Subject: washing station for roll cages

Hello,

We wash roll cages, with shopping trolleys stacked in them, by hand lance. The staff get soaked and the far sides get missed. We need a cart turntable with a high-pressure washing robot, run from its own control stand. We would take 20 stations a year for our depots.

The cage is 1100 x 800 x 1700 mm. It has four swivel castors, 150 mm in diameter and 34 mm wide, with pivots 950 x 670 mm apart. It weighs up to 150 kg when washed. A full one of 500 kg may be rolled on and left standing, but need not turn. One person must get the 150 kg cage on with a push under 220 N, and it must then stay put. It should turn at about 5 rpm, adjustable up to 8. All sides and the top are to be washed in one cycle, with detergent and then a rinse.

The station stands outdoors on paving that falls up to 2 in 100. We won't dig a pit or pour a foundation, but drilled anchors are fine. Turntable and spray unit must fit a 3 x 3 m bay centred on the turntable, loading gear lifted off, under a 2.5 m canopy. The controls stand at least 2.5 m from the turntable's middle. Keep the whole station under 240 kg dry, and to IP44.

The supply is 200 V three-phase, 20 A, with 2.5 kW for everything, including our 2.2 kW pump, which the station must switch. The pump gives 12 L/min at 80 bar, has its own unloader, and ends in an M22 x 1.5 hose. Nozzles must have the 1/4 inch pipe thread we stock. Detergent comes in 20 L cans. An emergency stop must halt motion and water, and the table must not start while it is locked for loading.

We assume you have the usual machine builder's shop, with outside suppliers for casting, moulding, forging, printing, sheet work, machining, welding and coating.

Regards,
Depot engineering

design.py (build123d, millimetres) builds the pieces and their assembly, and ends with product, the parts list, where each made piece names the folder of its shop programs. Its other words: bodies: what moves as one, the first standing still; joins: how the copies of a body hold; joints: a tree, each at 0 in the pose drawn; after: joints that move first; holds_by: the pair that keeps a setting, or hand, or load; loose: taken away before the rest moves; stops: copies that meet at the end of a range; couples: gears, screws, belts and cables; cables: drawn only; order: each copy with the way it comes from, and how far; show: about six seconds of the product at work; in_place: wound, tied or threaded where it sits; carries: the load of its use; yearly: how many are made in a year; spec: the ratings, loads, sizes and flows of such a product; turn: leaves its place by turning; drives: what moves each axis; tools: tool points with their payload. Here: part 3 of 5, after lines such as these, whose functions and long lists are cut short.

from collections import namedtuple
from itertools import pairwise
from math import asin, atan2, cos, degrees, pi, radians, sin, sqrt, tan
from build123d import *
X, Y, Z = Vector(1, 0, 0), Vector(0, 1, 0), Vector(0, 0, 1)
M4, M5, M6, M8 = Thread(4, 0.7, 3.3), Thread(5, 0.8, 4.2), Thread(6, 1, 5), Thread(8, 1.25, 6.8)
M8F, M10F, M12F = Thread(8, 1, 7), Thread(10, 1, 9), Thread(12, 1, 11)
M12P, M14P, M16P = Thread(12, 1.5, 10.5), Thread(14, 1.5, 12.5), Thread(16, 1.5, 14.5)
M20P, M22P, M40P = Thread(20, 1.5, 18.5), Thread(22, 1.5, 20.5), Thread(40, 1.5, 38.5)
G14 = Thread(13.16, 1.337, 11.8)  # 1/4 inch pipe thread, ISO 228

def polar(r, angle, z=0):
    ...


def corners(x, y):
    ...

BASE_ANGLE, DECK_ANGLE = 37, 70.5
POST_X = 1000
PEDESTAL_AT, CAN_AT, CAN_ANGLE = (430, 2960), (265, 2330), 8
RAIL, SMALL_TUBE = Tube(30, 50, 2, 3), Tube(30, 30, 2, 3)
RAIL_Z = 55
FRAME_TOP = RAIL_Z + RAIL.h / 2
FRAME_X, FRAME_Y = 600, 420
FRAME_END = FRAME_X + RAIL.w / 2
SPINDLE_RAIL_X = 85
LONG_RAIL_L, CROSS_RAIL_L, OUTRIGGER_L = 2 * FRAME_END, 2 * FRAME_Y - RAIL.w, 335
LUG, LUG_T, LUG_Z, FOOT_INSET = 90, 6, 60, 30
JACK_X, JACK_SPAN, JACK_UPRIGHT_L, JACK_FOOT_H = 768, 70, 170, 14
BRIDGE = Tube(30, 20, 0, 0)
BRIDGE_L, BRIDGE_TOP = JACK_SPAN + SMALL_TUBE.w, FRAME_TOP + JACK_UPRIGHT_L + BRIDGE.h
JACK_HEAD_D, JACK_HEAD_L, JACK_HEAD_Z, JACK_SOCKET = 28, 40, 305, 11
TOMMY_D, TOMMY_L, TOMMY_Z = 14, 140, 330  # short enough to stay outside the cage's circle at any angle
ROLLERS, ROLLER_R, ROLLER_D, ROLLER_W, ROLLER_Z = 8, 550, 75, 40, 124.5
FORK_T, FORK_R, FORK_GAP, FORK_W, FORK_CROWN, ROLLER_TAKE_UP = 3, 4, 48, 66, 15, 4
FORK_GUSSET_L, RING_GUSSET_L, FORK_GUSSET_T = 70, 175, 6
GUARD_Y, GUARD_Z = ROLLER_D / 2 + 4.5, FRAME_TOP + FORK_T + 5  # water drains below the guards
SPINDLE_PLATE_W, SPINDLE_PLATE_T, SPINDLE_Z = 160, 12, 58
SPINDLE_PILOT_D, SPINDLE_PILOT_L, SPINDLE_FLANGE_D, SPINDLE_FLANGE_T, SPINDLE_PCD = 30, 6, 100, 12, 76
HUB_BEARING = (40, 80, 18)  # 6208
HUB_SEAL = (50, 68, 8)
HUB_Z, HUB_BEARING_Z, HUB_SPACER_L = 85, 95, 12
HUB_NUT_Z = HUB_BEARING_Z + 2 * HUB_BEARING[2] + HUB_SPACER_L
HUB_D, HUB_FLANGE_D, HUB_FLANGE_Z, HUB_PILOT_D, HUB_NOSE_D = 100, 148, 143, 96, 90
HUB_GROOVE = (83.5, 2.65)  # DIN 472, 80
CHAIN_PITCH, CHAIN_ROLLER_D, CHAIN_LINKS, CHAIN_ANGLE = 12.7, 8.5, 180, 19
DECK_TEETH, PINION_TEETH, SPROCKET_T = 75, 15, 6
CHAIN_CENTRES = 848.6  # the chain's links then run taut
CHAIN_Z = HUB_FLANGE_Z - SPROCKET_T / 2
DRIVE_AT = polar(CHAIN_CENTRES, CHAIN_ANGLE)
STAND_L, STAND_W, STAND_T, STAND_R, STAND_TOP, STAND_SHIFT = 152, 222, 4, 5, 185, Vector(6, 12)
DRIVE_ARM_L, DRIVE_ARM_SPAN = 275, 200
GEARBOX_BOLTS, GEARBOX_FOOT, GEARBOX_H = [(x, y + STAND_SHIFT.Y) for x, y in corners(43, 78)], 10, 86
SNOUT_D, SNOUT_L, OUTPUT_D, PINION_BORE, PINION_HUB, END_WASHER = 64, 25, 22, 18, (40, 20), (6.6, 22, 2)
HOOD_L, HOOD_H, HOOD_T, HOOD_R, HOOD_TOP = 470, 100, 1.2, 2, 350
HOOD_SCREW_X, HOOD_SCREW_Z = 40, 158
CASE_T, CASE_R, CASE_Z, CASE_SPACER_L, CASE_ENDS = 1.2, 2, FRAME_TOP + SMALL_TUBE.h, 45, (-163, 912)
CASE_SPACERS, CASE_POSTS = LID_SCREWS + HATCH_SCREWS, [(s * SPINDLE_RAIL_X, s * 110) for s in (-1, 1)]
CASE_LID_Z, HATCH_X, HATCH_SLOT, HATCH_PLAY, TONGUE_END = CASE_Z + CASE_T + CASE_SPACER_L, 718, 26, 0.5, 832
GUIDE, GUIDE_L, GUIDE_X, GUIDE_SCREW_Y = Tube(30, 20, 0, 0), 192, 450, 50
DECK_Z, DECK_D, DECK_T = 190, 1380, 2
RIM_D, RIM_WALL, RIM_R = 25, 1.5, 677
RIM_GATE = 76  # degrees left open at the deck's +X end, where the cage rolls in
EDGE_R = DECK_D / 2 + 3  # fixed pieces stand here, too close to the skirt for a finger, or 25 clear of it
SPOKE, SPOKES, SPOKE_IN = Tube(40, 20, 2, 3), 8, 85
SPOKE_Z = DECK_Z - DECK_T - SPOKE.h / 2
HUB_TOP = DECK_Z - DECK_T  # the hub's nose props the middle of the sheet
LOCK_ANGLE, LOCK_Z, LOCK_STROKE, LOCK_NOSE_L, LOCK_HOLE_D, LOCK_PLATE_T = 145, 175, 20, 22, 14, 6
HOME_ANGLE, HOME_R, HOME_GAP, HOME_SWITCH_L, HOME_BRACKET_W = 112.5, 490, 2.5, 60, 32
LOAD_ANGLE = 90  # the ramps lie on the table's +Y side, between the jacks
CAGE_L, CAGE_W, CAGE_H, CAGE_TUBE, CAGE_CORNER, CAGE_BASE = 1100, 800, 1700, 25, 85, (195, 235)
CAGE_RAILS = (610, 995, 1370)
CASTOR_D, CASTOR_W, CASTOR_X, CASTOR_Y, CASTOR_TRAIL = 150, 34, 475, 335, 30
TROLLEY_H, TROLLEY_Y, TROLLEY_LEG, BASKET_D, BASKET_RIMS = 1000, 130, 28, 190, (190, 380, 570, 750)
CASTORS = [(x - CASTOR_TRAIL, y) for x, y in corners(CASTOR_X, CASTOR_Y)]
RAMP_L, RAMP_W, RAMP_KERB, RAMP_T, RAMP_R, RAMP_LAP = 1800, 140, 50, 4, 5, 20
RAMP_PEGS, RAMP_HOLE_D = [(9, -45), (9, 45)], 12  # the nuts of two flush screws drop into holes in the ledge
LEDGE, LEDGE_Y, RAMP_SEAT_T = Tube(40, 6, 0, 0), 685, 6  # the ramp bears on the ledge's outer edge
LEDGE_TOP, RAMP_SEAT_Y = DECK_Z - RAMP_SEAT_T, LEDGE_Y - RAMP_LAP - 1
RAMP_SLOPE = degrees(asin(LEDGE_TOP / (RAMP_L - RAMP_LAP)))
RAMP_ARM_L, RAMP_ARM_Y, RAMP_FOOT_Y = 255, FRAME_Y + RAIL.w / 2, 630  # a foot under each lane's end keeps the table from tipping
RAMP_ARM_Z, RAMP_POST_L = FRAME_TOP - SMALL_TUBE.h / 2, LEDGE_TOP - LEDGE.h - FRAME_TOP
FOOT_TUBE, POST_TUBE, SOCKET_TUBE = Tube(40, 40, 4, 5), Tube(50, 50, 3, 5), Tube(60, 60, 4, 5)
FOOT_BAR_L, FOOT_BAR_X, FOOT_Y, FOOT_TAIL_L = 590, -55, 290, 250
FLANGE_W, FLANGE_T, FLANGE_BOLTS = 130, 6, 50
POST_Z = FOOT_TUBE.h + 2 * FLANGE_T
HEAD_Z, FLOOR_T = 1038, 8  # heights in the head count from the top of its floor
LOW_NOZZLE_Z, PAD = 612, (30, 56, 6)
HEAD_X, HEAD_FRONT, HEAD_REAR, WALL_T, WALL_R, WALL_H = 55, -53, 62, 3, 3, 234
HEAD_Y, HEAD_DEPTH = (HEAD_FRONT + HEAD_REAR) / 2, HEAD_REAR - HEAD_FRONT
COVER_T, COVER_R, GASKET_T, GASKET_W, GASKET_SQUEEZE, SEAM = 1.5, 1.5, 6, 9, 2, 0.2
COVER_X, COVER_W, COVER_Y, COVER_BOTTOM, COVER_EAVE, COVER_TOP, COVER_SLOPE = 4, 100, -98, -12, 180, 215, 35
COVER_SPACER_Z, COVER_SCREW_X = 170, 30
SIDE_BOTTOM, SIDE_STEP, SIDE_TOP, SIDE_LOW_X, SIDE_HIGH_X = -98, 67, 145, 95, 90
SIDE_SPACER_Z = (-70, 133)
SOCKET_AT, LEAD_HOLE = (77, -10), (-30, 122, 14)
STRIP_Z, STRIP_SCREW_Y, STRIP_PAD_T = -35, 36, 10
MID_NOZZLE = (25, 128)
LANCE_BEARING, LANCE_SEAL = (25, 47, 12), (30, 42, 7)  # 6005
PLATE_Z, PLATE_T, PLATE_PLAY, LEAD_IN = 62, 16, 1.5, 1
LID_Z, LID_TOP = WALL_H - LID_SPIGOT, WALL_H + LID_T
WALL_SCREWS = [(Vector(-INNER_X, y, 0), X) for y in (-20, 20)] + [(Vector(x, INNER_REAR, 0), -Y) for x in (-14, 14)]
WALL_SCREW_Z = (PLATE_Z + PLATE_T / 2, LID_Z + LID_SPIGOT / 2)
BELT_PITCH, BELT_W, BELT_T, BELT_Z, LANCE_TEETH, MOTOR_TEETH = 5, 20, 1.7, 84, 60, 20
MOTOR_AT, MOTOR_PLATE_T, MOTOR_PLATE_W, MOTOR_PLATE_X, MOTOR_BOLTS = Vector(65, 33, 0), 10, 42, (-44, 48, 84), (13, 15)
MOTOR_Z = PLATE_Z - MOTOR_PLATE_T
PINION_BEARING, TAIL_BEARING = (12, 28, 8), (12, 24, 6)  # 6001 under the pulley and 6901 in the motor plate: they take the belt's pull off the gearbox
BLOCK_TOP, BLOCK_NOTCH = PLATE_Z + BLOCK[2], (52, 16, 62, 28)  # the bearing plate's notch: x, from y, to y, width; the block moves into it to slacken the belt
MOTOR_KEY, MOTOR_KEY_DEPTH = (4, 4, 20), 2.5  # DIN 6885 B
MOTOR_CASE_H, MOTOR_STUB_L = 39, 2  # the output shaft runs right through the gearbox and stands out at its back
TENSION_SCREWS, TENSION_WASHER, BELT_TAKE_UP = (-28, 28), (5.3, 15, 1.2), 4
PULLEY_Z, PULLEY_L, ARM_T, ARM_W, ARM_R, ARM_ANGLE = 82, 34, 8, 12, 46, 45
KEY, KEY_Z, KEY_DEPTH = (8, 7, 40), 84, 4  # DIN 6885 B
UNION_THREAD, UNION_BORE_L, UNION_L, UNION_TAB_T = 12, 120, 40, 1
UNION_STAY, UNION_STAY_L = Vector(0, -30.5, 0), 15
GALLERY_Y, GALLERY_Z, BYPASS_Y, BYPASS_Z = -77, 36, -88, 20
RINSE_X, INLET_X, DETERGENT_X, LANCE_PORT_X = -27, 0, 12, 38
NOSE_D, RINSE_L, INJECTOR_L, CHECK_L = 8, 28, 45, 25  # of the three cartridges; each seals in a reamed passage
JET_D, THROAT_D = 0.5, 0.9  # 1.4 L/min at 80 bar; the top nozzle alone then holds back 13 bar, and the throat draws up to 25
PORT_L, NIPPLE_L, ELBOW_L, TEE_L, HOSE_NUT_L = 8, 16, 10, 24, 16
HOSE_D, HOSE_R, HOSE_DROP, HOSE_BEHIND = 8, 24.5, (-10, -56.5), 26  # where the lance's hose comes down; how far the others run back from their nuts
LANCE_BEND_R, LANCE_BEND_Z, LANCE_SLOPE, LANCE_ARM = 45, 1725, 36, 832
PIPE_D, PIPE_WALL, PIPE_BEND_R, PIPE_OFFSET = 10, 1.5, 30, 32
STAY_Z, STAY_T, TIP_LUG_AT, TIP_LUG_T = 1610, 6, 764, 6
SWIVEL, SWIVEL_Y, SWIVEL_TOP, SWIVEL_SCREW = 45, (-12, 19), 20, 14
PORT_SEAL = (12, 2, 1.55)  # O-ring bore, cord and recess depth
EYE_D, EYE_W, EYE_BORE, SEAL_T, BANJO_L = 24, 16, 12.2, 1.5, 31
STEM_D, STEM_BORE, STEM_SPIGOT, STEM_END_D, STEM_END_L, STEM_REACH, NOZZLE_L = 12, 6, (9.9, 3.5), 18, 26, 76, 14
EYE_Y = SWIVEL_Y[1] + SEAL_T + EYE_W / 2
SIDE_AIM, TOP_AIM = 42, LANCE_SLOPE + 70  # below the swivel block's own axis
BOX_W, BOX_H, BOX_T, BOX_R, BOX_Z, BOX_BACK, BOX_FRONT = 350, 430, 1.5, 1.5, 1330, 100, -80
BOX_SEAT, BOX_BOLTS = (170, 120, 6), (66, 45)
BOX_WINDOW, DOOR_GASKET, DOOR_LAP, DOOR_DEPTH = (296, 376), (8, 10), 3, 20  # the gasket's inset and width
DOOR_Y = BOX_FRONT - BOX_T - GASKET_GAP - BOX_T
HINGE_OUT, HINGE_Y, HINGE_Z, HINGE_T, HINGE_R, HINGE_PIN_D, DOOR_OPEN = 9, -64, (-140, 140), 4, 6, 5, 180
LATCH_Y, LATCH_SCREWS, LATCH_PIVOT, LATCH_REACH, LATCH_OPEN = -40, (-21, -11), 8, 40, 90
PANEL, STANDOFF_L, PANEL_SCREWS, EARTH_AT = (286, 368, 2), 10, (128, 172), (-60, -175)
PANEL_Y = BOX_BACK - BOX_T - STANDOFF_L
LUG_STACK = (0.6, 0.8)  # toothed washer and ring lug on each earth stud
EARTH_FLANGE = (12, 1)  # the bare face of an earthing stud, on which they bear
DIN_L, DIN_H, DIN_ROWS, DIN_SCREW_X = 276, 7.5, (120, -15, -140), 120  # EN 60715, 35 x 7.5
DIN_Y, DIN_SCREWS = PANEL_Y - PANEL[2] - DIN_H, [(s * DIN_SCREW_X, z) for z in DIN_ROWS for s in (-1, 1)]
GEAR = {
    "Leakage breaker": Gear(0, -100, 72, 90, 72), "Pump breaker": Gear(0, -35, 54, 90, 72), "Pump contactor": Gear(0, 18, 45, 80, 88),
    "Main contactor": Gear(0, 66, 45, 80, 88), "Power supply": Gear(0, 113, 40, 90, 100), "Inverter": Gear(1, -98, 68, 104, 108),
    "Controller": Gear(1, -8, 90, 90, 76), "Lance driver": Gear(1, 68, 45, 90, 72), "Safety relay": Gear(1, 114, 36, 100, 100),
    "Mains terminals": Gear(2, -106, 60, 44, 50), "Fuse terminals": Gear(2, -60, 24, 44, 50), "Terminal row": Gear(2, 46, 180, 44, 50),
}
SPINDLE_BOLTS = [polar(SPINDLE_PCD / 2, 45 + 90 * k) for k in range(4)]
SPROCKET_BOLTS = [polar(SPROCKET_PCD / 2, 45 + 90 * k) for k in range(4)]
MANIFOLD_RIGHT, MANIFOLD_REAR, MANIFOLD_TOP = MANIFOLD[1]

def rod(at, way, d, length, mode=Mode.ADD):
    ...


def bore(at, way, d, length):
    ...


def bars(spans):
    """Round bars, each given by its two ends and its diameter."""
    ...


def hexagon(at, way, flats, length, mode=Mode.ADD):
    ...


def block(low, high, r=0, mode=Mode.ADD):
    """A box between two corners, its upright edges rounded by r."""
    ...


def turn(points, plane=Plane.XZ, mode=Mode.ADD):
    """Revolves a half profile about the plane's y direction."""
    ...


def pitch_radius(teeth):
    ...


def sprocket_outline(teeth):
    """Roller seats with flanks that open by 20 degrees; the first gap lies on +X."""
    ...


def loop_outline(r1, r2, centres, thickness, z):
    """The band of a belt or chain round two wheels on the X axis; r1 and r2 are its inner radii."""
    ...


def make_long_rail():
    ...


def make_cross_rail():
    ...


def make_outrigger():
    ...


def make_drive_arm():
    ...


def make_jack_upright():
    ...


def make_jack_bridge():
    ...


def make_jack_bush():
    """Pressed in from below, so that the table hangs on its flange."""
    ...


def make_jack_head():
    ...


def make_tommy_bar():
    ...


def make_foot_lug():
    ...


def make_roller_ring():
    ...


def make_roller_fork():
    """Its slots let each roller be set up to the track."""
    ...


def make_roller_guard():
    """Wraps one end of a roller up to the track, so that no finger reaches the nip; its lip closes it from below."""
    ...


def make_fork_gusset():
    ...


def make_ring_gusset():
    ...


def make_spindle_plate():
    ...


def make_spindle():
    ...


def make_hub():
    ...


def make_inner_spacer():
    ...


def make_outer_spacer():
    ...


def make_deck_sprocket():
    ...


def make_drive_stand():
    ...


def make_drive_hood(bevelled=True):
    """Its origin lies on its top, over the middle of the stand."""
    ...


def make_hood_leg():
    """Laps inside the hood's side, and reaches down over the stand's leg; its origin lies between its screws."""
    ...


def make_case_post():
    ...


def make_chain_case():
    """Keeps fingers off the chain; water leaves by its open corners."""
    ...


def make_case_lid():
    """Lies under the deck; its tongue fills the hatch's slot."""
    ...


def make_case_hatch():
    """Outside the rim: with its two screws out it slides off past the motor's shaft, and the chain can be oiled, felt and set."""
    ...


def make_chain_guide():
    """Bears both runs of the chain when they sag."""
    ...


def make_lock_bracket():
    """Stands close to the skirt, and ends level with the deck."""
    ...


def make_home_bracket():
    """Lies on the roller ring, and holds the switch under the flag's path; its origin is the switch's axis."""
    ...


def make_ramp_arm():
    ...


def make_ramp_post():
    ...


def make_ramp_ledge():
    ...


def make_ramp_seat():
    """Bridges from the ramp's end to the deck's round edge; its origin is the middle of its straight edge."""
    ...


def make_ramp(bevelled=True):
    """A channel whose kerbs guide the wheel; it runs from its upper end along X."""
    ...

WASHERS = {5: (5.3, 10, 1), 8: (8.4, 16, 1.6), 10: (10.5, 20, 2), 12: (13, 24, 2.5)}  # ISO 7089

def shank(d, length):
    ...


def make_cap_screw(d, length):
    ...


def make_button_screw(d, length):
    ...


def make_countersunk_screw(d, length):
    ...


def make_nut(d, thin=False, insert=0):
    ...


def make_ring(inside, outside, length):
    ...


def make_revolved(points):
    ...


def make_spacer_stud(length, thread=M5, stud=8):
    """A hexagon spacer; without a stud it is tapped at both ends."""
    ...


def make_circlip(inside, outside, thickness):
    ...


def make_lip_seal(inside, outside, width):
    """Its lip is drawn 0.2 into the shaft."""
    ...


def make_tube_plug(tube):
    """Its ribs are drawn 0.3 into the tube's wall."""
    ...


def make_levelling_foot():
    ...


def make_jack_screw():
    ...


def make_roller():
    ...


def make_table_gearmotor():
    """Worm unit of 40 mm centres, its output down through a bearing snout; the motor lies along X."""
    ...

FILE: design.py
def make_table_motor_shaft():
    """z = 0 is the chain's plane. The sprocket is drawn against its shoulder; the shaft ends 0.5 short, so that the washer clamps."""
    end, shoulder, top = 0.5 - PINION_HUB[1], SPROCKET_T / 2, STAND_TOP + GEARBOX_H + 22 - CHAIN_Z
    with BuildPart() as part:
        turn([(0, end), (PINION_BORE / 2, end, 1), (PINION_BORE / 2, shoulder), (OUTPUT_D / 2, shoulder), (OUTPUT_D / 2, top, 1), (0, top)])
        block((0, -3, end + 2), (PINION_BORE / 2 + 2.5, 3, shoulder - 1))
        bore((0, 0, end), Z, M6.d, 16)
    return part.part


def make_torque_limiter():
    """Its setting nut and disc springs, on top of the worm unit; they press the cones on which the worm wheel slips"""
    with BuildPart() as part:
        rod((0, 0, 0), Z, 62, 8)
        hexagon((0, 0, 8), Z, 41, 11)
        bore((0, 0, 0), Z, OUTPUT_D, 19)
    return part.part


def make_drive_sprocket():
    with BuildPart() as part:
        with BuildSketch():
            add(sprocket_outline(PINION_TEETH))
        extrude(amount=SPROCKET_T / 2, both=True)
        rod((0, 0, 0), -Z, *PINION_HUB)
        bore((0, 0, -PINION_HUB[1]), Z, PINION_BORE, PINION_HUB[1] + SPROCKET_T)
        block((0, -3, -PINION_HUB[1]), (PINION_BORE / 2 + 2.8, 3, SPROCKET_T), mode=Mode.SUBTRACT)
    return part.part


def chain_pins():
    """Where the pins lie, the deck's axis at the origin and the drive's on +X; and the angle of one that lies on the drive sprocket."""
    large, small = pitch_radius(DECK_TEETH), pitch_radius(PINION_TEETH)
    lean = degrees(asin((large - small) / CHAIN_CENTRES))
    wraps = DECK_TEETH * (180 + 2 * lean) / 360, PINION_TEETH * (180 - 2 * lean) / 360
    span, far = (CHAIN_LINKS - sum(wraps)) / 2, X * CHAIN_CENTRES
    first = (DECK_ANGLE - BASE_ANGLE - CHAIN_ANGLE - 90 + lean) * DECK_TEETH / 360 % 1
    pins = []
    for link in (first + k for k in range(CHAIN_LINKS)):
        if link < wraps[0]:
            pins.append(polar(large, 90 - lean + link * 360 / DECK_TEETH))
        elif (link := link - wraps[0]) < span:
            pins.append(polar(large, lean - 90) * (1 - link / span) + (far + polar(small, lean - 90)) * (link / span))
        elif (link := link - span) < wraps[1]:
            pins.append(far + polar(small, phase := lean - 90 + link * 360 / PINION_TEETH))
        else:
            link -= wraps[1]
            pins.append((far + polar(small, 90 - lean)) * (1 - link / span) + polar(large, 90 - lean) * (link / span))
    return pins, phase


def make_chain():
    """Every roller is drawn; the link plates of each side are one band"""
    with BuildPart() as part:
        for z in (-6.9, 3.9):
            extrude(loop_outline(pitch_radius(DECK_TEETH) - 5.5, pitch_radius(PINION_TEETH) - 5.5, CHAIN_CENTRES, 11, z), 3, dir=Z)
        with Locations(*chain_pins()[0]):
            Cylinder(CHAIN_ROLLER_D / 2, 8)
    return part.part


def make_plunger_body():
    """Its nose points to -Z from the hexagon at z = 0; the sensor on +X reports the pin as drawn back."""
    with BuildPart() as part:
        rod((0, 0, 0), -Z, M20P.d, LOCK_NOSE_L)
        hexagon((0, 0, 0), Z, 24, 30)
        rod((0, 0, 18), X, 8, 30)
        bore((0, 0, -LOCK_NOSE_L), Z, 10.1, LOCK_NOSE_L + 30)
    return part.part


def make_plunger_pin():
    knob = 30 + LOCK_STROKE
    return make_revolved([(0, -LOCK_NOSE_L), (5, -LOCK_NOSE_L, 3), (5, knob), (10, knob), (10, knob + 10), (17, knob + 14), (17, knob + 24, 4), (0, knob + 24)])


def make_inductive_switch(d, length):
    """Its face lies at z = 0."""
    return make_revolved([(0, 0), (d / 2, 0), (d / 2, length), (0.3 * d, length + 1), (0.3 * d, length + 6), (0, length + 6)])


# ================================================================ bought pieces: head
def pulley_radius(teeth):
    return teeth * BELT_PITCH / 2 / pi - 0.57  # 5 mm GT profile


def pulley_teeth(teeth, z, width):
    with BuildSketch(Plane.XY.offset(z)) as outline:
        Circle(pulley_radius(teeth))
        with PolarLocations(pulley_radius(teeth) - 0.6, teeth):
            Circle(1.5, mode=Mode.SUBTRACT)
    extrude(outline.sketch, width)


def make_lance_pulley():
    with BuildPart() as part:
        pulley_teeth(LANCE_TEETH, 0, BELT_W + 4)
        rod((0, 0, 0), Z, 44, PULLEY_L)
        bore((0, 0, 0), Z, LANCE_BEARING[0], PULLEY_L)
        block((0, -KEY[0] / 2, 0), (LANCE_BEARING[0] / 2 + 3.3, KEY[0] / 2, PULLEY_L), mode=Mode.SUBTRACT)
    return part.part


def make_motor_pulley():
    """Its short hub stands on the inner ring of the bearing under it."""
    r, low = PINION_BEARING[0] / 2, BLOCK_TOP - BELT_Z
    with BuildPart() as part:
        pulley_teeth(MOTOR_TEETH, -1, BELT_W + 2)
        for z in (-2, BELT_W + 1):
            rod((0, 0, z), Z, 36, 1)
        rod((0, 0, low), Z, 17, -2 - low)
        bore((0, 0, low), Z, 2 * r, BELT_W + 2 - low)
        block((0, -MOTOR_KEY[0] / 2, low), (r + 1.8, MOTOR_KEY[0] / 2, BELT_W + 2), mode=Mode.SUBTRACT)
        bore((0, 0, BELT_W / 2), -X, M4.d, 16)
    return part.part


def make_lance_motor_shaft():
    """z = 0 is the gearbox's face. The rear end stands on the press's anvil while the bearings go on, so the gearbox takes none of that force."""
    r, key, rear = PINION_BEARING[0] / 2, BELT_Z - MOTOR_Z, -MOTOR_CASE_H - MOTOR_STUB_L
    with BuildPart() as part:
        turn([(0, rear), (r, rear, 0.5), (r, key + BELT_W + 2, 0.5), (0, key + BELT_W + 2)])
        block((r - MOTOR_KEY_DEPTH, -MOTOR_KEY[0] / 2, key), (r, MOTOR_KEY[0] / 2, key + MOTOR_KEY[2]), mode=Mode.SUBTRACT)
    return part.part


def make_belt():
    """Its teeth are left off"""
    with BuildPart() as part:
        extrude(loop_outline(pulley_radius(LANCE_TEETH), pulley_radius(MOTOR_TEETH), MOTOR_AT.length, BELT_T, 0), BELT_W, dir=Z)
    return part.part


def make_lance_gearmotor():
    """Its mounting face lies at z = 0, round the output shaft."""
    with BuildPart() as part:
        block((-40, -20, -MOTOR_CASE_H), (20, 20, 0), 4)
        turn([(0, 40), (19, 40), (19, 102, 1.5), (7, 102), (7, 106), (0, 106)], Plane((0, 0, -20), Y, Z))
        bore((0, 0, 0), -Z, PINION_BEARING[0] + 0.2, MOTOR_CASE_H)
        bore((0, 0, 0), -Z, 20, 1)
        for x, y in corners(*MOTOR_BOLTS):
            bore((x, y, 0), -Z, M4.d, 10)
    return part.part


def make_union_rotor():
    with BuildPart() as part:
        rod((0, 0, -26), Z, 12, 26)
        rod((0, 0, 0), Z, G14.d, 10)
        hexagon((0, 0, 0), -Z, 17, 10)
        bore((0, 0, -26), Z, 6, 36)
    return part.part


def make_union_body():
    """Its inlet is below. A thin tab keeps it from turning, and lets it follow the rotor."""
    tab = -UNION_STAY_L - UNION_TAB_T
    with BuildPart() as part:
        rod((0, 0, -UNION_L), Z, 24, UNION_L - 10.5)
        block((-7, UNION_STAY.Y - 6, tab), (7, 0, -UNION_STAY_L), 2)
        bore(UNION_STAY + Z * tab, Z, 6, UNION_TAB_T)
        bore((0, 0, -26.1), Z, 12.1, 16)
        bore((0, 0, -UNION_L), Z, 6, UNION_L)
        bore((0, 0, -UNION_L), Z, M10F.d, PORT_L)
    return part.part


def port_stud(length):
    """An M10 x 1 stud below z = 0, and a round body above it."""
    turn([(0, 0.5 - PORT_L), (M10F.d / 2, 0.5 - PORT_L), (M10F.d / 2, 0), (7, 0), (7, length, 1), (0, length)])


def nipple(at, way):
    """The M12 x 1.5 cone nipple of ISO 8434-1, size 6L, for a hose's swivel nut."""
    rod(at, way, M12P.d, NIPPLE_L)
    bore(at, way, 4, NIPPLE_L)


def make_hose_fitting():
    with BuildPart() as part:
        rod((0, 0, 0), -Z, M10F.d, PORT_L - 0.5)
        hexagon((0, 0, 0), Z, 14, 7)
        nipple((0, 0, 0), Z)
        bore((0, 0, 0), -Z, 4, PORT_L)
    return part.part


def make_hose_nut():
    """The swivel nut and swaged sleeve of a hose's end; z = 0 is the nipple's tip."""
    with BuildPart() as part:
        hexagon((0, 0, -8), Z, 14, 12)
        rod((0, 0, 4), Z, 11, HOSE_NUT_L - 4)
        bore((0, 0, 0), -Z, M12P.d, 8)
        bore((0, 0, 0), Z, 4, HOSE_NUT_L)
    return part.part


def make_check_valve():
    with BuildPart() as part:
        rod((0, 0, 0), -Z, M10F.d, PORT_L - 0.5)
        hexagon((0, 0, 0), Z, 14, 26)
        bore((0, 0, -PORT_L), Z, 3, PORT_L + 26)
        bore((0, 0, 26), -Z, M10F.d, PORT_L)
    return part.part


def make_elbow():
    with BuildPart() as part:
        port_stud(ELBOW_L + 7)
        nipple((0, 0, ELBOW_L), X)
        bore((0, 0, -PORT_L), Z, 4, PORT_L + ELBOW_L + 2)
    return part.part


def make_tee():
    with BuildPart() as part:
        port_stud(TEE_L + 7)
        nipple((0, 0, TEE_L), Z)
        nipple((0, 0, TEE_L), X)
        bore((0, 0, -PORT_L), Z, 4, PORT_L + TEE_L + NIPPLE_L)
    return part.part


def cartridge(thread, length, engaged, ports):
    """Its thread starts at z = 0, and its nose points to -Z; each port (depth, diameter) is a groove with a cross hole. Its O-rings are left off"""
    nose = NOSE_D / 2 - 0.02
    turn([(0, -length), (nose, -length, 0.4), (nose, -engaged), (thread.d / 2, -engaged), (thread.d / 2, 0), (0, 0)])
    for depth, d in ports:
        turn([(3, -depth - d / 2 - 0.5), (nose, -depth - d / 2 - 0.5), (nose, -depth + d / 2 + 0.5), (3, -depth + d / 2 + 0.5)], mode=Mode.SUBTRACT)
        bore((-NOSE_D, 0, -depth), X, d, 2 * NOSE_D)


def make_rinse_valve():
    """Water enters its side and leaves by its tip; it is drawn open."""
    with BuildPart() as part:
        cartridge(M16P, RINSE_L, 9, [(MANIFOLD_TOP - GALLERY_Z, 3.5)])
        bore((0, 0, -RINSE_L), Z, 4.5, RINSE_L - MANIFOLD_TOP + GALLERY_Z + 2)
        turn([(0, 0), (10, 0), (10, 8), (14, 8), (14, 48, 2), (6, 48), (6, 53), (0, 53)])
        hexagon((0, 0, 0), Z, 22, 7)
    return part.part


def make_injector():
    """A venturi in line: inlet at its tip, then jet, suction port at the side, throat and diffuser."""
    suction, outlet = (MANIFOLD_RIGHT - x for x in (DETERGENT_X, LANCE_PORT_X))
    with BuildPart() as part:
        cartridge(M12F, INJECTOR_L, PORT_L - 0.5, [(suction, 1.5), (outlet, 3.5)])
        turn([(0, -INJECTOR_L), (2, -INJECTOR_L), (2, -suction - 4), (JET_D / 2, -suction - 2), (JET_D / 2, -suction), (1, -suction), (THROAT_D / 2, 1.5 - suction),
              (THROAT_D / 2, 7 - suction), (1.5, -outlet), (0, -outlet)], mode=Mode.SUBTRACT)
        hexagon((0, 0, 0), -Z, 6, 4, Mode.SUBTRACT)
    return part.part


def make_bypass_valve():
    """A check valve from its tip to its side; it is drawn open."""
    outlet = MANIFOLD_RIGHT - LANCE_PORT_X
    with BuildPart() as part:
        cartridge(M12F, CHECK_L, PORT_L - 0.5, [(outlet, 3.5)])
        bore((0, 0, -CHECK_L), Z, 4.5, CHECK_L - outlet + 2)
        hexagon((0, 0, 0), -Z, 6, 4, Mode.SUBTRACT)
    return part.part


def make_detergent_valve():
    """Its coil lies round the passage, so that it screws in between its neighbours."""
    with BuildPart() as part:
        turn([(1.5, 0.5 - PORT_L), (M10F.d / 2, 0.5 - PORT_L), (M10F.d / 2, 7), (11, 7), (11, 30, 2), (3.5, 30), (3.5, 40), (1.5, 40)])
        hexagon((0, 0, 0), Z, 14, 7)
        bore((0, 0, 0), Z, 3, 7)
    return part.part


def make_pressure_switch():
    with BuildPart() as part:
        turn([(0, 0.5 - PORT_L), (M10F.d / 2, 0.5 - PORT_L), (M10F.d / 2, 7), (9.5, 7), (9.5, 38, 2), (0, 38)])
        hexagon((0, 0, 0), Z, 17, 7)
    return part.part


def make_inlet_valve():
    """A check valve that hangs from the manifold and ends in the M22 x 1.5 nipple of a pressure washer hose."""
    with BuildPart() as part:
        turn([(4, -9), (M14P.d / 2, -9), (M14P.d / 2, 0), (9.5, 0), (9.5, 100), (M22P.d / 2, 100), (M22P.d / 2, 114, 1), (4, 114)])
        hexagon((0, 0, 84), Z, 22, 16)
        bore((0, 0, 84), Z, 8, 16)
    return part.part


def make_hose_coupling():
    return make_revolved([(M22P.d / 2, -12), (15, -12, 1.5), (15, 12, 3), (9.5, 12), (9.5, 34), (4, 34), (4, 0), (M22P.d / 2, 0)])


def make_terminal_strip():
    with BuildPart() as part:
        block((-STRIP_SCREW_Y - 5, -11, 0), (STRIP_SCREW_Y + 5, 11, 5), 2)
        block((-30, -11, 5), (30, 11, 17))
        for k in range(12):
            block((5 * k - 29.5, -8, 13), (5 * k - 25.5, 8, 17), mode=Mode.SUBTRACT)
        for s in (-1, 1):
            bore((s * STRIP_SCREW_Y, 0, 0), Z, 4.5, 5)
    return part.part


def make_panel_socket():
    """Its flange seats at z = 0; the key in its mouth clocks the plug."""
    with BuildPart() as part:
        turn([(0, -14), (M20P.d / 2, -14), (M20P.d / 2, 0), (14, 0), (14, 3), (M22P.d / 2, 3), (M22P.d / 2, 16), (8, 16), (8, 6), (0, 6)])
        block((6.5, -1, 6), (8.5, 1, 16))
    return part.part


def make_head_plug():
    return make_revolved([(0, 16), (M22P.d / 2, 16), (M22P.d / 2, 5), (14, 5), (14, 30), (12.5, 32), (12.5, 78), (10, 82), (10, 112), (13, 114), (13, 132, 3), (0, 132)])


def make_banjo_bolt():
    grip = EYE_W + 2 * SEAL_T
    with BuildPart() as part:
        turn([(0, 0), (6, 0), (6, -4), (4.8, -5), (4.8, 5 - grip), (6, 4 - grip), (6, -BANJO_L, 0.6), (2.5, -BANJO_L), (2.5, -6), (0, -6)])
        hexagon((0, 0, 0), Z, 17, 6)
        bore((-6, 0, -grip / 2), X, 4, 12)
    return part.part

def make_nozzle():
    with BuildPart() as part:
        rod((0, 0, -9), Z, G14.d, 9)
        hexagon((0, 0, 0), Z, 14, 7)
        rod((0, 0, 7), Z, 12, NOZZLE_L - 7)
        bore((0, 0, -9), Z, 5, 16)
        bore((0, 0, 7), Z, 1, NOZZLE_L)
        block((-6, -0.8, NOZZLE_L - 2), (6, 0.8, NOZZLE_L), mode=Mode.SUBTRACT)
    return part.part


# ================================================================ bought pieces: control box
def make_din_rail():
    with BuildPart() as part:
        half = [(12.5, 1), (12.5, DIN_H), (17.5, DIN_H), (17.5, DIN_H - 1), (13.5, DIN_H - 1), (13.5, 0)]
        with BuildSketch(Plane.YZ):
            Polygon(*half, *[(-y, z) for y, z in half[::-1]], align=None)
        extrude(amount=DIN_L / 2, both=True)
        for s in (-1, 1):
            bore((s * DIN_SCREW_X, 0, 0), Z, 5.2, 1)
    return part.part


def make_rail_device(gear):
    """It clips on the rail at z = 0; its terminals lie on the two shoulders."""
    shoulder = 0.75 * gear.d
    with BuildPart() as part:
        block((-gear.w / 2, -gear.h / 2, -3), (gear.w / 2, gear.h / 2, shoulder))
        block((-gear.w / 2, -0.27 * gear.h, shoulder), (gear.w / 2, 0.27 * gear.h, gear.d))
        block((-gear.w / 2, -17.5, -1), (gear.w / 2, 17.5, 0), mode=Mode.SUBTRACT)
        block((-gear.w / 2, -17, -3), (gear.w / 2, 17, -1), mode=Mode.SUBTRACT)
        for y in (-20, -17.5, 16.5, 19):  # frees the two catches, so that they spring
            block((-gear.w / 2, y, -3 * (abs(y) > 18)), (gear.w / 2, y + 1, 14), mode=Mode.SUBTRACT)
        with BuildSketch(Plane.XY.offset(shoulder)):
            with GridLocations(12, 0.77 * gear.h, int(gear.w // 12), 2):
                Circle(2.2)
        extrude(amount=-4, mode=Mode.SUBTRACT)
    return part.part


def make_earth_lug():
    with BuildPart() as part:
        rod((0, 0, 0), Z, 10, LUG_STACK[1])
        block((0, -2, 0), (10, 2, LUG_STACK[1]))
        rod((8, 0, 2.4), X, 4.6, 8)
        bore((0, 0, 0), Z, 5.3, LUG_STACK[1])
    return part.part


def make_earthing_stud():
    flange, low = EARTH_FLANGE
    return make_revolved([(0, -low), (flange / 2, -low), (flange / 2, 0), (M5.d / 2, 0), (M5.d / 2, 10, 0.5), (0, 10)])


def make_panel_standoff():
    return make_revolved([(0, 0), (4.5, 0), (4.5, 1), (3.55, 1), (3.55, STANDOFF_L), (M5.d / 2, STANDOFF_L), (M5.d / 2, 2.5), (0, 2.5)])


def make_control(kind):
    """A 22 mm panel control; its bezel seats at z = 0."""
    with BuildPart() as part:
        turn([(0, -46), (10, -46), (10, -16), (M22P.d / 2, -16), (M22P.d / 2, 0), (15, 0), (15, 10, 2), (0, 10)])
        if kind == "mushroom":
            turn([(0, 10), (11, 10), (11, 18), (22, 18), (22, 26), (13, 32), (0, 33)])
        elif kind == "selector":
            block((-3.5, -14, 10), (3.5, 12, 27), 3)
        else:
            rod((0, 0, 10), Z, 22, 4)
    return part.part


def make_gland():
    with BuildPart() as part:
        turn([(6, -14), (M20P.d / 2, -14), (M20P.d / 2, 0), (11, 0), (11, 26), (9, 31), (6, 31)])
        hexagon((0, 0, 0), Z, 24, 5)
        hexagon((0, 0, 11), Z, 24, 13)
        bore((0, 0, 0), Z, 12, 31)
    return part.part


def make_hinge_pin():
    return make_revolved([*shank(HINGE_PIN_D, 10), (4.5, 0), (4.5, 1), (2.5, 3), (0, 3)])


def make_latch_base():
    """Lies on z = 0, with +X toward the door."""
    with BuildPart() as part:
        block((-26, -9, 0), (8, 9, 4), 3)
        block((-3.5, -4, 4), (3.5, 4, LATCH_PIVOT))
        rod((0, -4, LATCH_PIVOT), Y, 7, 8)
        rod((0, -9, LATCH_PIVOT), Y, 4, 18)
        for along in LATCH_SCREWS:
            bore((along, 0, 0), Z, 4.3, 4)
    return part.part


def make_latch_lever():
    """The link that draws its hook up and carries it past centre lies inside it"""
    with BuildPart() as part:
        for y in (-9, 4.2):
            rod((0, y, LATCH_PIVOT), Y, 7.6, 4.8)
            block((-4, y, LATCH_PIVOT), (26, y + 4.8, 13))
        block((-4, -9, 13), (LATCH_REACH + 12, 9, 15), 2)
        block((LATCH_REACH, -7, 5), (LATCH_REACH + 3, 7, 13))
        bore((0, -9, LATCH_PIVOT), Y, 4.1, 18)
    return part.part


def make_latch_keeper():
    """Its nose is ramped, so that the lever draws the door onto its gasket."""
    with BuildPart() as part:
        block((LATCH_REACH - 11, -9, DOOR_LAP), (LATCH_REACH + 3, 9, 5), 2)
        with BuildSketch(Plane.XZ):
            Polygon((LATCH_REACH - 6, 5), (LATCH_REACH, 5), (LATCH_REACH, 7.5), (LATCH_REACH - 2.5, 12), (LATCH_REACH - 6, 12), align=None)
        extrude(amount=7, both=True)
    return part.part


def make_power_coupler():
    return make_revolved([(0, 0), (12, 0), (14, 25), (28, 45), (28, 130, 3), (0, 130)])


def make_can():
    """A 20 litre polyethylene can with its handle and neck."""
    with BuildPart() as part:
        block((-150, -95, 0), (150, 95, 385), 35)
        fillet(part.edges().group_by(Axis.Z)[-1] + part.edges().group_by(Axis.Z)[0], 22)
        block((-142, -87, 8), (142, 87, 377), 30, Mode.SUBTRACT)
        with BuildSketch(Plane.XZ):
            with Locations((50, 385)):
                RectangleRounded(170, 100, 38)
                RectangleRounded(126, 58, 22, mode=Mode.SUBTRACT)
            with Locations((0, 384)):
                Rectangle(400, 100, align=(Align.CENTER, Align.MAX), mode=Mode.SUBTRACT)
        extrude(amount=15, both=True)
        rod((-70, 0, 384), Z, 84, 50)
        bore((-70, 0, 370), Z, 26, 70)
    return part.part


# ================================================================ the work
def hoop(plane, a, b):
    """One panel of the cage, from a to b along the plane's x."""
    top = CAGE_H - CAGE_TUBE / 2
    with BuildLine(plane) as path:
        FilletPolyline((a, CAGE_BASE[1] - 10), (a, top), (b, top), (b, CAGE_BASE[1] - 10), radius=CAGE_CORNER)
    with BuildSketch(Plane(path.line @ 0, z_dir=Z)) as section:
        Circle(CAGE_TUBE / 2)
    sweep(section.sketch, path.line)


def make_cage():
    x, y = (CAGE_L - CAGE_TUBE) / 2 - 1, (CAGE_W - CAGE_TUBE) / 2 - 1
    panels = [(Plane((0, -y, 0), X, -Y), 22 - x, x, 6), (Plane((-x, 0, 0), Y, X), 36 - y, y, 4), (Plane((x, 0, 0), Y, X), 44 - y, y, 4)]
    with BuildPart() as part:
        block((-CAGE_L / 2, -CAGE_W / 2, CAGE_BASE[0]), (CAGE_L / 2, CAGE_W / 2, CAGE_BASE[1]), 10)
        with BuildSketch(*[Plane((cx, cy + s * (CASTOR_W / 2 + 3), 0), X, -Y) for cx, cy in CASTORS for s in (-1, 1)]):
            Polygon((-14, 58), (16, 58), (CASTOR_TRAIL + 38, 165), (CASTOR_TRAIL + 38, CAGE_BASE[0]), (CASTOR_TRAIL - 38, CAGE_BASE[0]), (CASTOR_TRAIL - 38, 165), align=None)
        extrude(amount=2, both=True)
        spans = [((cx, cy - CASTOR_W / 2 - 8, CASTOR_D / 2), (cx, cy + CASTOR_W / 2 + 8, CASTOR_D / 2), 12) for cx, cy in CASTORS] + [((-x, y, 1280), (x, y, 1280), 14)]
        for plane, a, b, count in panels:
            hoop(plane, a, b)
            at = plane.from_local_coords
            spans += [(at((a, z)), at((b, z)), 21) for z in CAGE_RAILS]
            spans += [(at((u, CAGE_BASE[0] + 5)), at((u, CAGE_H - CAGE_TUBE / 2)), 9) for u in (a + (b - a) * (k + 1) / (count + 1) for k in range(count))]
        with BuildSketch(Plane.XY.offset(530), Plane.XY.offset(1240)):
            with Locations((12 - x, 19 - y)):
                RectangleRounded(52, 66, 8)
            with Locations((x, 22 - y)):
                RectangleRounded(32, 74, 8)
        extrude(amount=55)
        bars(spans)
    return part.part


def make_castor_wheel():
    half = CASTOR_W / 2
    return make_revolved([(6, -half), (CASTOR_D / 2, -half, 5), (CASTOR_D / 2, half, 5), (6, half)])


def make_cage_placard():
    with BuildPart() as part:
        block((-2, -150, 0), (0, 150, 270))
    return part.part


def make_trolley():
    """A shopping trolley that stands on end, its basket toward +X."""
    with BuildPart() as part:
        with BuildSketch(*[Plane((0, y, 0), X, -Y) for y in (-TROLLEY_Y, TROLLEY_Y)]):
            Polygon((-30, 0), (60, 0), (135, 800), (100, 800), (20, 160), (-60, TROLLEY_H), (-115, TROLLEY_H), align=None)
        extrude(amount=TROLLEY_LEG / 2, both=True)
        with BuildSketch(*[Plane.XY.offset(z) for z in BASKET_RIMS]):
            with Locations((BASKET_D / 2, 0)):
                RectangleRounded(BASKET_D, 2 * TROLLEY_Y + 14, 20)
                RectangleRounded(BASKET_D - 28, 2 * TROLLEY_Y - 14, 6, mode=Mode.SUBTRACT)
        extrude(amount=16)
        with BuildSketch(Plane.XY.offset(BASKET_RIMS[0])):
            with Locations(*[(BASKET_D - 7, y) for y in range(-105, 106, 30)], *[(155, s * TROLLEY_Y) for s in (-1, 1)]):
                Circle(3)
        extrude(amount=BASKET_RIMS[-1] - BASKET_RIMS[0])
        bars([((-78, -TROLLEY_Y, 930), (-78, TROLLEY_Y, 930), 24), *[((-85, s * (TROLLEY_Y - 40), 800), (-85, s * (TROLLEY_Y - 5), 800), 100) for s in (-1, 1)]])
    return part.part


def make_trolley_bumper():
    with BuildPart() as part:
        block((-140, -45, TROLLEY_H), (-30, 45, TROLLEY_H + 55), 20)
        fillet(part.edges().group_by(Axis.Z)[-1], 12)
    return part.part


def make_trolley_handle():
    with BuildPart() as part:
        block((-60, TROLLEY_LEG / 2 - TROLLEY_Y, 10), (65, TROLLEY_Y - TROLLEY_LEG / 2, 120), 20)
    return part.part


# ================================================================ where things sit
def on(at, way, x=None):
    """Puts a piece's origin at a point, with its Z along the way."""
    return Plane(origin=at, x_dir=x, z_dir=way).location


def spot(frame, *point):
    return (frame * Pos(*point)).position


def heading(frame, way):
    return spot(frame, way) - frame.position


TABLE, DECK = Rot(0, 0, BASE_ANGLE), Rot(0, 0, DECK_ANGLE)
CHAIN, DRIVE, LOCK = TABLE * Rot(0, 0, CHAIN_ANGLE), TABLE * Pos(DRIVE_AT), TABLE * Rot(0, 0, LOCK_ANGLE)
STAND, PINION = DRIVE * Pos(STAND_SHIFT), CHAIN * Pos(CHAIN_CENTRES, 0, CHAIN_Z) * Rot(0, 0, chain_pins()[1])
ENDS = [TABLE, TABLE * Rot(0, 0, 180)]
JACKS = [end * Pos(JACK_X, 0) for end in ENDS]
LUGS = [TABLE * Pos(x, y) * Rot(0, 0, 90 * k) for k, (x, y) in enumerate(corners(FRAME_X - RAIL.w / 2, FRAME_Y - RAIL.w / 2))]
AXLES = [TABLE * Rot(0, 0, 360 / ROLLERS * k) * on((ROLLER_R, 0, ROLLER_Z), X) for k in range(ROLLERS)]
FORK_GUSSETS = [end * on((x, y, FRAME_TOP), way.cross(Z), way) * Pos(0, 0, -FORK_GUSSET_T / 2) for end in ENDS for x, y, way in (
    (FRAME_X - RAIL.w / 2, 0, -X), *[(s * polar(ROLLER_R, 360 / ROLLERS).X, FRAME_Y - RAIL.w / 2, -Y) for s in (1, -1)])]
ARM_Y = [DRIVE_AT.Y + STAND_SHIFT.Y + s * DRIVE_ARM_SPAN / 2 for s in (-1, 1)]
LANES = [TABLE * Pos(s * CASTOR_Y, 0) for s in (-1, 1)]
RAMPS = [lane * Pos(0, LEDGE_Y, LEDGE_TOP) * Rot(0, 0, LOAD_ANGLE) * Rot(0, RAMP_SLOPE, 0) * Pos(-RAMP_LAP, 0) for lane in LANES]
# Each levelling foot with the underside and the top of what it goes through
FEET = [(lug * Pos(FOOT_INSET, FOOT_INSET), LUG_Z, LUG_Z + LUG_T) for lug in LUGS] + [(lane * Pos(0, RAMP_FOOT_Y), FRAME_TOP - SMALL_TUBE.h, FRAME_TOP) for lane in LANES]
RAIL_ENDS = [end * on((FRAME_END, y, RAIL_Z), X, Y) for end in ENDS for y in (-FRAME_Y, FRAME_Y)] + [
    end * on((FRAME_END + OUTRIGGER_L, 0, RAIL_Z), X, Y) for end in ENDS] + [TABLE * on((FRAME_END + DRIVE_ARM_L, y, RAIL_Z), X, Y) for y in ARM_Y]
SPOKE_ENDS = [DECK * Rot(0, 0, 360 / SPOKES * (k + 0.5)) * on((SPOKE_IN, 0, SPOKE_Z), -X, Y) for k in range(SPOKES)]
RIM_ENDS = [DECK * Rot(0, 0, s * RIM_GATE / 2) * on((RIM_R, 0, DECK_Z + RIM_D / 2), -Y * s) for s in (-1, 1)]
HOOD_SCREWS = [STAND * on((x, y, HOOD_SCREW_Z), Y * y) for x, y in corners(HOOD_SCREW_X, STAND_W / 2 + HOOD_T)]
HOME, PLUNGER_AT = TABLE * Rot(0, 0, HOME_ANGLE) * Pos(HOME_R, 0), LOCK * on((EDGE_R + LOCK_NOSE_L, 0, LOCK_Z), X, -Z)
CAGE = DECK * Pos(0, 0, DECK_Z)
TROLLEYS = [CAGE * Pos(x, y, CAGE_BASE[1]) * Rot(0, 0, turned) for x, y, turned in ((-325, 60, 180), (-40, -220, 90), (330, -170, 180))]
POST, HEAD = Pos(POST_X, 0), Pos(POST_X, 0, HEAD_Z)
FOOT_ENDS = [POST * on((FOOT_BAR_X + x, y, FOOT_TUBE.h / 2), X * x, Y) for x, y in corners(FOOT_BAR_L / 2, FOOT_Y)] + [POST * on((FOOT_TUBE.w / 2 + FOOT_TAIL_L, 0, FOOT_TUBE.h / 2), X, Y)]
SHAFT, MOTOR = HEAD * Rot(0, 0, ARM_ANGLE), HEAD * Pos(MOTOR_AT)
LOWER_BEARING_Z = PLATE_Z + PLATE_T - LANCE_BEARING[2]
WALL_SCREW_PLACES = [HEAD * on(at + Z * z - way * WALL_T, -way) for z in WALL_SCREW_Z for at, way in WALL_SCREWS]
TENSION_PLACES = [HEAD * on((x, HEAD_REAR, MOTOR_Z + MOTOR_PLATE_T / 2), Y) for x in TENSION_SCREWS]
COVER_PLACES = [HEAD * on((COVER_X, COVER_Y - COVER_T, COVER_SPACER_Z), -Y), *[HEAD * on((x + COVER_T, HEAD_Y, z), X) for x, z in zip((SIDE_LOW_X, SIDE_HIGH_X), SIDE_SPACER_Z)]]
COVER_STUDS = [HEAD * on((COVER_X, HEAD_FRONT, COVER_SPACER_Z), -Y), HEAD * on((HEAD_X, HEAD_Y, SIDE_SPACER_Z[1]), X)]
UNION_INLET = HEAD * on((0, 0, PLATE_Z - UNION_L), -Z, HOSE_DROP)
VALVES = HEAD * Pos(0, GALLERY_Y, MANIFOLD_TOP)
LANCE_OUTLET, INLET = VALVES * Pos(LANCE_PORT_X, 0), HEAD * on((INLET_X, GALLERY_Y, 0), -Z)
CONNECTOR = HEAD * on((*SOCKET_AT, SIDE_BOTTOM), -Z)
ARM = Pos(POST_X, 0, LANCE_BEND_Z) * Rot(0, 0, 180) * Rot(0, -LANCE_SLOPE, 0)
SWIVELS = [ARM * Pos(TIP_LUG_AT + TIP_LUG_T + SWIVEL / 2, 0, -PIPE_OFFSET), HEAD * Pos(-HEAD_X - PAD[2] - SWIVEL / 2, *MID_NOZZLE) * Rot(0, 0, 180),
           POST * Pos(-POST_TUBE.w / 2 - PAD[2] - SWIVEL / 2, 0, LOW_NOZZLE_Z) * Rot(0, 0, 180)]
AIMS = (TOP_AIM, SIDE_AIM, SIDE_AIM)
HOLDERS = [swivel * Pos(0, EYE_Y, 0) * Rot(0, aim, 0) for swivel, aim in zip(SWIVELS, AIMS)]
BACK_PORTS = [swivel * on((PORT_SEAL[2] - SWIVEL / 2, 0, 0), -X) for swivel in SWIVELS]
SIDE_PORTS = [swivel * on((0, SWIVEL_Y[0], 0), -Y) for swivel in SWIVELS]
MID_BEND, LOW_BEND = (spot(port, 0, 0, NIPPLE_L + HOSE_NUT_L + HOSE_BEHIND) - HEAD.position for port in SIDE_PORTS[1:])
TEE = HEAD * on((RINSE_X, GALLERY_Y, 0), -Z, (MID_BEND.X - RINSE_X, MID_BEND.Y - GALLERY_Y))
# The two ends of the hoses of the lance, the middle nozzle and the low nozzle
NIPPLES = [LANCE_OUTLET * Pos(0, 0, NIPPLE_L), UNION_INLET * on((NIPPLE_L, 0, ELBOW_L), X), TEE * on((NIPPLE_L, 0, TEE_L), X), SIDE_PORTS[1] * Pos(0, 0, NIPPLE_L),
           TEE * Pos(0, 0, TEE_L + NIPPLE_L), SIDE_PORTS[2] * Pos(0, 0, NIPPLE_L)]
PEDESTAL, BOX, CAN = Pos(*PEDESTAL_AT), Pos(*PEDESTAL_AT, BOX_Z), Pos(*CAN_AT) * Rot(0, 0, CAN_ANGLE)
SEAT_Z = BOX_Z - BOX_H / 2 - BOX_SEAT[2]
HOSE_END, MAINS_END, PUMP_END = on((2500, -250, 15), X), on((40, 2800, 28), -X), on((-20, 2900, 28), -X)


def facing_out(x, y, z):
    """A place in or on the control box, its Z toward the operator."""
    return BOX * on((x, y, z), -Y, X)


HINGES, LATCH = [BOX * Pos(BOX_W / 2 + HINGE_OUT, HINGE_Y, z) for z in HINGE_Z], BOX * on((-BOX_W / 2, LATCH_Y, 0), -X, -Y)
# Earth studs on the mounting panel, the box's floor, the door and the drive stand
EARTHS = [facing_out(EARTH_AT[0], PANEL_Y - PANEL[2], EARTH_AT[1])] + [place * Pos(0, 0, EARTH_FLANGE[1]) for place in (
    BOX * Pos(-20, 55, BOX_T - BOX_H / 2), BOX * on((20, DOOR_Y + BOX_T, -178), Y, X), STAND * on((50, STAND_W / 2 - STAND_T, 120), -Y, X))]


def on_rail(name):
    return facing_out(GEAR[name].x, DIN_Y, DIN_ROWS[GEAR[name].row]) * make_rail_device(GEAR[name])


def each(places, piece):
    return [place * piece for place in places]


if __name__ == "__main__":
    washer = {d: make_ring(*sizes) for d, sizes in WASHERS.items()}
    hub_bearings = [Pos(0, 0, HUB_BEARING_Z + k * (HUB_BEARING[2] + HUB_SPACER_L)) for k in range(2)]
    lance_bearings = [HEAD * Pos(0, 0, z) for z in (LOWER_BEARING_Z, LID_Z)]
    spindle_bolts = [TABLE * Pos(p + Z * (SPINDLE_Z + SPINDLE_FLANGE_T)) for p in SPINDLE_BOLTS]
    gearbox_bolts = [DRIVE * on((x, y, STAND_TOP - STAND_T), -Z) for x, y in GEARBOX_BOLTS]
    flange_bolts = [POST * Pos(x, y, POST_Z) for x, y in corners(FLANGE_BOLTS, FLANGE_BOLTS)]
    box_bolts = [PEDESTAL * Pos(x, y, SEAT_Z) for x, y in corners(*BOX_BOLTS)]
    pinion_bearing, tail_bearing = MOTOR * Pos(0, 0, BLOCK_TOP - PINION_BEARING[2]), MOTOR * Pos(0, 0, MOTOR_Z)
    cheek = FORK_GAP / 2 + FORK_T
    assembly = Compound(children=[
        *each([end * Pos(0, -FRAME_Y, RAIL_Z) for end in ENDS], make_long_rail()),  # Long rail
        *each([TABLE * Pos(x, 0, RAIL_Z) * Rot(0, 0, 90) for x in (FRAME_X, -FRAME_X, SPINDLE_RAIL_X, -SPINDLE_RAIL_X)], make_cross_rail()),  # Cross rail
        *each([end * Pos(FRAME_END + OUTRIGGER_L / 2, 0, RAIL_Z) for end in ENDS], make_outrigger()),  # Outrigger
        *each([TABLE * Pos(FRAME_END + DRIVE_ARM_L / 2, y, RAIL_Z) for y in ARM_Y], make_drive_arm()),  # Drive arm
        *each([lug * Pos(0, 0, LUG_Z) for lug in LUGS], make_foot_lug()),  # Foot lug
        *each([lane * Pos(0, RAMP_ARM_Y + RAMP_ARM_L / 2, RAMP_ARM_Z) * Rot(0, 0, 90) for lane in LANES], make_ramp_arm()),  # Ramp arm
        *each([lane * Pos(0, LEDGE_Y - SMALL_TUBE.w / 2, FRAME_TOP + RAMP_POST_L / 2) * Rot(0, -90, 0) for lane in LANES], make_ramp_post()),  # Ramp post
        *each([lane * Pos(0, LEDGE_Y - LEDGE.w / 2, LEDGE_TOP - LEDGE.h / 2) for lane in LANES], make_ramp_ledge()),  # Ramp ledge
        *each([LANES[0] * Pos(0, RAMP_SEAT_Y, DECK_Z) * Rot(0, 180, 0), LANES[1] * Pos(0, RAMP_SEAT_Y, LEDGE_TOP)], make_ramp_seat()),  # Ramp seat
        *each([lane * on((0, RAMP_ARM_Y + RAMP_ARM_L, RAMP_ARM_Z), Y, X) for lane in LANES], make_tube_plug(SMALL_TUBE)),  # Ramp arm plug
        *each(RAMPS, make_ramp()),  # Ramp
        *each([ramp * Pos(x, y, RAMP_T) for ramp in RAMPS for x, y in RAMP_PEGS], make_countersunk_screw(5, 16)),  # Ramp screw
        *each([ramp * on((x, y, 0), -Z) for ramp in RAMPS for x, y in RAMP_PEGS], make_nut(5, insert=1.5)),  # Ramp nut
        *each([foot * on((0, 0, under), -Z) for foot, under, top in FEET], make_nut(16)),  # Lug nut
        *each(FORK_GUSSETS, make_fork_gusset()),  # Fork gusset
        *each([end * on((-FORK_GUSSET_T / 2, FRAME_Y + RAIL.w / 2, FRAME_TOP), X, Y) for end in ENDS], make_ring_gusset()),  # Ring gusset
        TABLE * Pos(0, 0, SPINDLE_Z - SPINDLE_PLATE_T) * make_spindle_plate(),  # Spindle plate-1
        TABLE * Pos(0, 0, FRAME_TOP + SMALL_TUBE.h / 2) * make_roller_ring(),  # Roller ring-1
        *each([TABLE * place for place in PolarLocations(ROLLER_R, ROLLERS).local_locations], Pos(0, 0, FRAME_TOP) * make_roller_fork()),  # Roller fork
        *each([TABLE * Rot(0, 0, 360 / ROLLERS * k) * on((ROLLER_R, s * GUARD_Y, GUARD_Z), -Y * s, X * s) for k in range(ROLLERS) for s in (-1, 1)], make_roller_guard()),  # Roller guard
        *each([jack * Pos(s * JACK_SPAN / 2, 0, FRAME_TOP + JACK_UPRIGHT_L / 2) * Rot(0, -90, 0) for jack in JACKS for s in (-1, 1)], make_jack_upright()),  # Jack upright
        *each([jack * Pos(0, 0, FRAME_TOP + JACK_UPRIGHT_L + BRIDGE.h / 2) for jack in JACKS], make_jack_bridge()),  # Jack bridge
        *each([jack * Pos(0, 0, BRIDGE_TOP - BRIDGE.h) for jack in JACKS], make_jack_bush()),  # Jack bush
        STAND * Pos(0, 0, STAND_TOP) * make_drive_stand(),  # Drive stand-1
        LOCK * on((EDGE_R, 0, FRAME_TOP), X, Y) * make_lock_bracket(),  # Lock bracket-1
        HOME * Pos(0, 0, CASE_Z) * make_home_bracket(),  # Home bracket-1
        *each(RAIL_ENDS, make_tube_plug(RAIL)),  # Rail plug
        *each([foot for foot, under, top in FEET], make_levelling_foot()),  # Levelling foot
        *each([foot * Pos(0, 0, top) for foot, under, top in FEET], make_nut(16, thin=True)),  # Foot nut
        *each(JACKS, make_jack_screw()),  # Jack screw
        *each([jack * Pos(0, 0, JACK_HEAD_Z) for jack in JACKS], make_jack_head()),  # Jack head
        *each([jack * Pos(0, 0, TOMMY_Z) for jack in JACKS], make_tommy_bar()),  # Tommy bar
        *each(AXLES, make_roller()),  # Roller
        *each([axle * Pos(0, 0, -FORK_GAP / 2) for axle in AXLES], make_ring(12.1, 18, FORK_GAP)),  # Roller sleeve
        *each([axle * Pos(0, 0, cheek) for axle in AXLES], make_cap_screw(12, 70)),  # Axle screw
        *each([axle * on((0, 0, -cheek), -Z) for axle in AXLES], make_nut(12, insert=3.6)),  # Axle nut
        TABLE * Pos(0, 0, SPINDLE_Z) * make_spindle(),  # Spindle-1
        *each(spindle_bolts, washer[10]),  # Spindle washer
        *each([place * Pos(0, 0, WASHERS[10][2]) for place in spindle_bolts], make_cap_screw(10, 25)),  # Spindle screw
        DECK * Pos(0, 0, HUB_Z) * make_hub(),  # Hub-1
        Pos(0, 0, HUB_Z) * make_lip_seal(*HUB_SEAL),  # Hub seal-1
        *each(hub_bearings, make_ring(HUB_BEARING[0], 52.5, HUB_BEARING[2])),  # Hub bearing inner
        *each(hub_bearings, make_ring(53, *HUB_BEARING[1:])),  # Hub bearing outer
        Pos(0, 0, HUB_BEARING_Z + HUB_BEARING[2]) * make_inner_spacer(),  # Inner spacer-1
        Pos(0, 0, HUB_BEARING_Z + HUB_BEARING[2]) * make_outer_spacer(),  # Outer spacer-1
        Pos(0, 0, HUB_NUT_Z + 0.05) * make_circlip(71, HUB_GROOVE[0], 2.5),  # Hub circlip-1
        Pos(0, 0, HUB_NUT_Z) * make_revolved([(20, 0), (25, 0), (29, 2), (29, 9), (20, 9)]),  # Spindle nut-1
        Pos(0, 0, HUB_TOP) * make_revolved([(0, 0), (40, 0), (40, -10), (38, -10), (38, -2), (0, -2)]),  # Hub cap-1
        DECK * Pos(0, 0, HUB_FLANGE_Z - SPROCKET_T) * make_deck_sprocket(),  # Deck sprocket-1
        *each([DECK * on(p + Z * (HUB_FLANGE_Z - SPROCKET_T), -Z) for p in SPROCKET_BOLTS], make_cap_screw(8, 20)),  # Sprocket screw
        DRIVE * Pos(0, 0, STAND_TOP) * make_table_gearmotor(),  # Table gearmotor-1
        PINION * make_table_motor_shaft(),  # Table motor shaft-1
        PINION * Pos(0, 0, STAND_TOP + GEARBOX_H + 0.5 - CHAIN_Z) * make_torque_limiter(),  # Torque limiter-1
        PINION * make_drive_sprocket(),  # Drive sprocket-1
        PINION * on((0, 0, -PINION_HUB[1]), -Z) * make_ring(*END_WASHER),  # End washer-1
        PINION * on((0, 0, -PINION_HUB[1] - END_WASHER[2]), -Z) * make_button_screw(6, 16),  # End screw-1
        *each(gearbox_bolts, washer[8]),  # Gearbox washer
        *each([place * Pos(0, 0, WASHERS[8][2]) for place in gearbox_bolts], make_nut(8, insert=2.4)),  # Gearbox nut
        *each([DRIVE * Pos(x, y, STAND_TOP + GEARBOX_FOOT) for x, y in GEARBOX_BOLTS], make_cap_screw(8, 30)),  # Gearbox screw
        CHAIN * Pos(0, 0, CHAIN_Z) * make_chain(),  # Chain-1
        *each([TABLE * Pos(x, y, (FRAME_TOP + CASE_Z) / 2) * Rot(0, 90, 0) for x, y in CASE_POSTS], make_case_post()),  # Case post
        CHAIN * Pos(0, 0, CASE_Z) * make_chain_case(),  # Chain case-1
        CHAIN * Pos(GUIDE_X, 0, CASE_Z + CASE_T + GUIDE.h / 2) * Rot(0, 0, 90) * make_chain_guide(),  # Chain guide-1
        *each([CHAIN * on((GUIDE_X, s * GUIDE_SCREW_Y, CASE_Z), -Z) for s in (-1, 1)], make_button_screw(5, 12)),  # Guide screw
        *each([CHAIN * Pos(x, y, CASE_Z + CASE_T) for x, y in CASE_SPACERS], make_spacer_stud(CASE_SPACER_L)),  # Case spacer
        *each([CHAIN * on((x, y, CASE_Z), -Z) for x, y in CASE_SPACERS], make_nut(5)),  # Case nut
        CHAIN * Pos(0, 0, CASE_LID_Z) * make_case_lid(),  # Case lid-1
        CHAIN * Pos(0, 0, CASE_LID_Z) * make_case_hatch(),  # Case hatch-1
        *each([CHAIN * Pos(x, y, CASE_LID_Z + CASE_T) for x, y in CASE_SPACERS], make_button_screw(5, 10)),  # Case screw
        STAND * Pos(0, 0, HOOD_TOP) * make_drive_hood(),  # Drive hood-1
        *each([STAND * on((0, s * STAND_W / 2, HOOD_SCREW_Z), Y * s, -X * s) for s in (-1, 1)], make_hood_leg()),  # Hood leg
        *each(HOOD_SCREWS, make_button_screw(4, 6)),  # Hood screw
        PLUNGER_AT * make_plunger_body(),  # Lock body-1
        PLUNGER_AT * make_plunger_pin(),  # Lock pin-1
        PLUNGER_AT * Pos(0, 0, LOCK_PLATE_T - LOCK_NOSE_L) * make_nut(20, thin=True),  # Lock nut-1
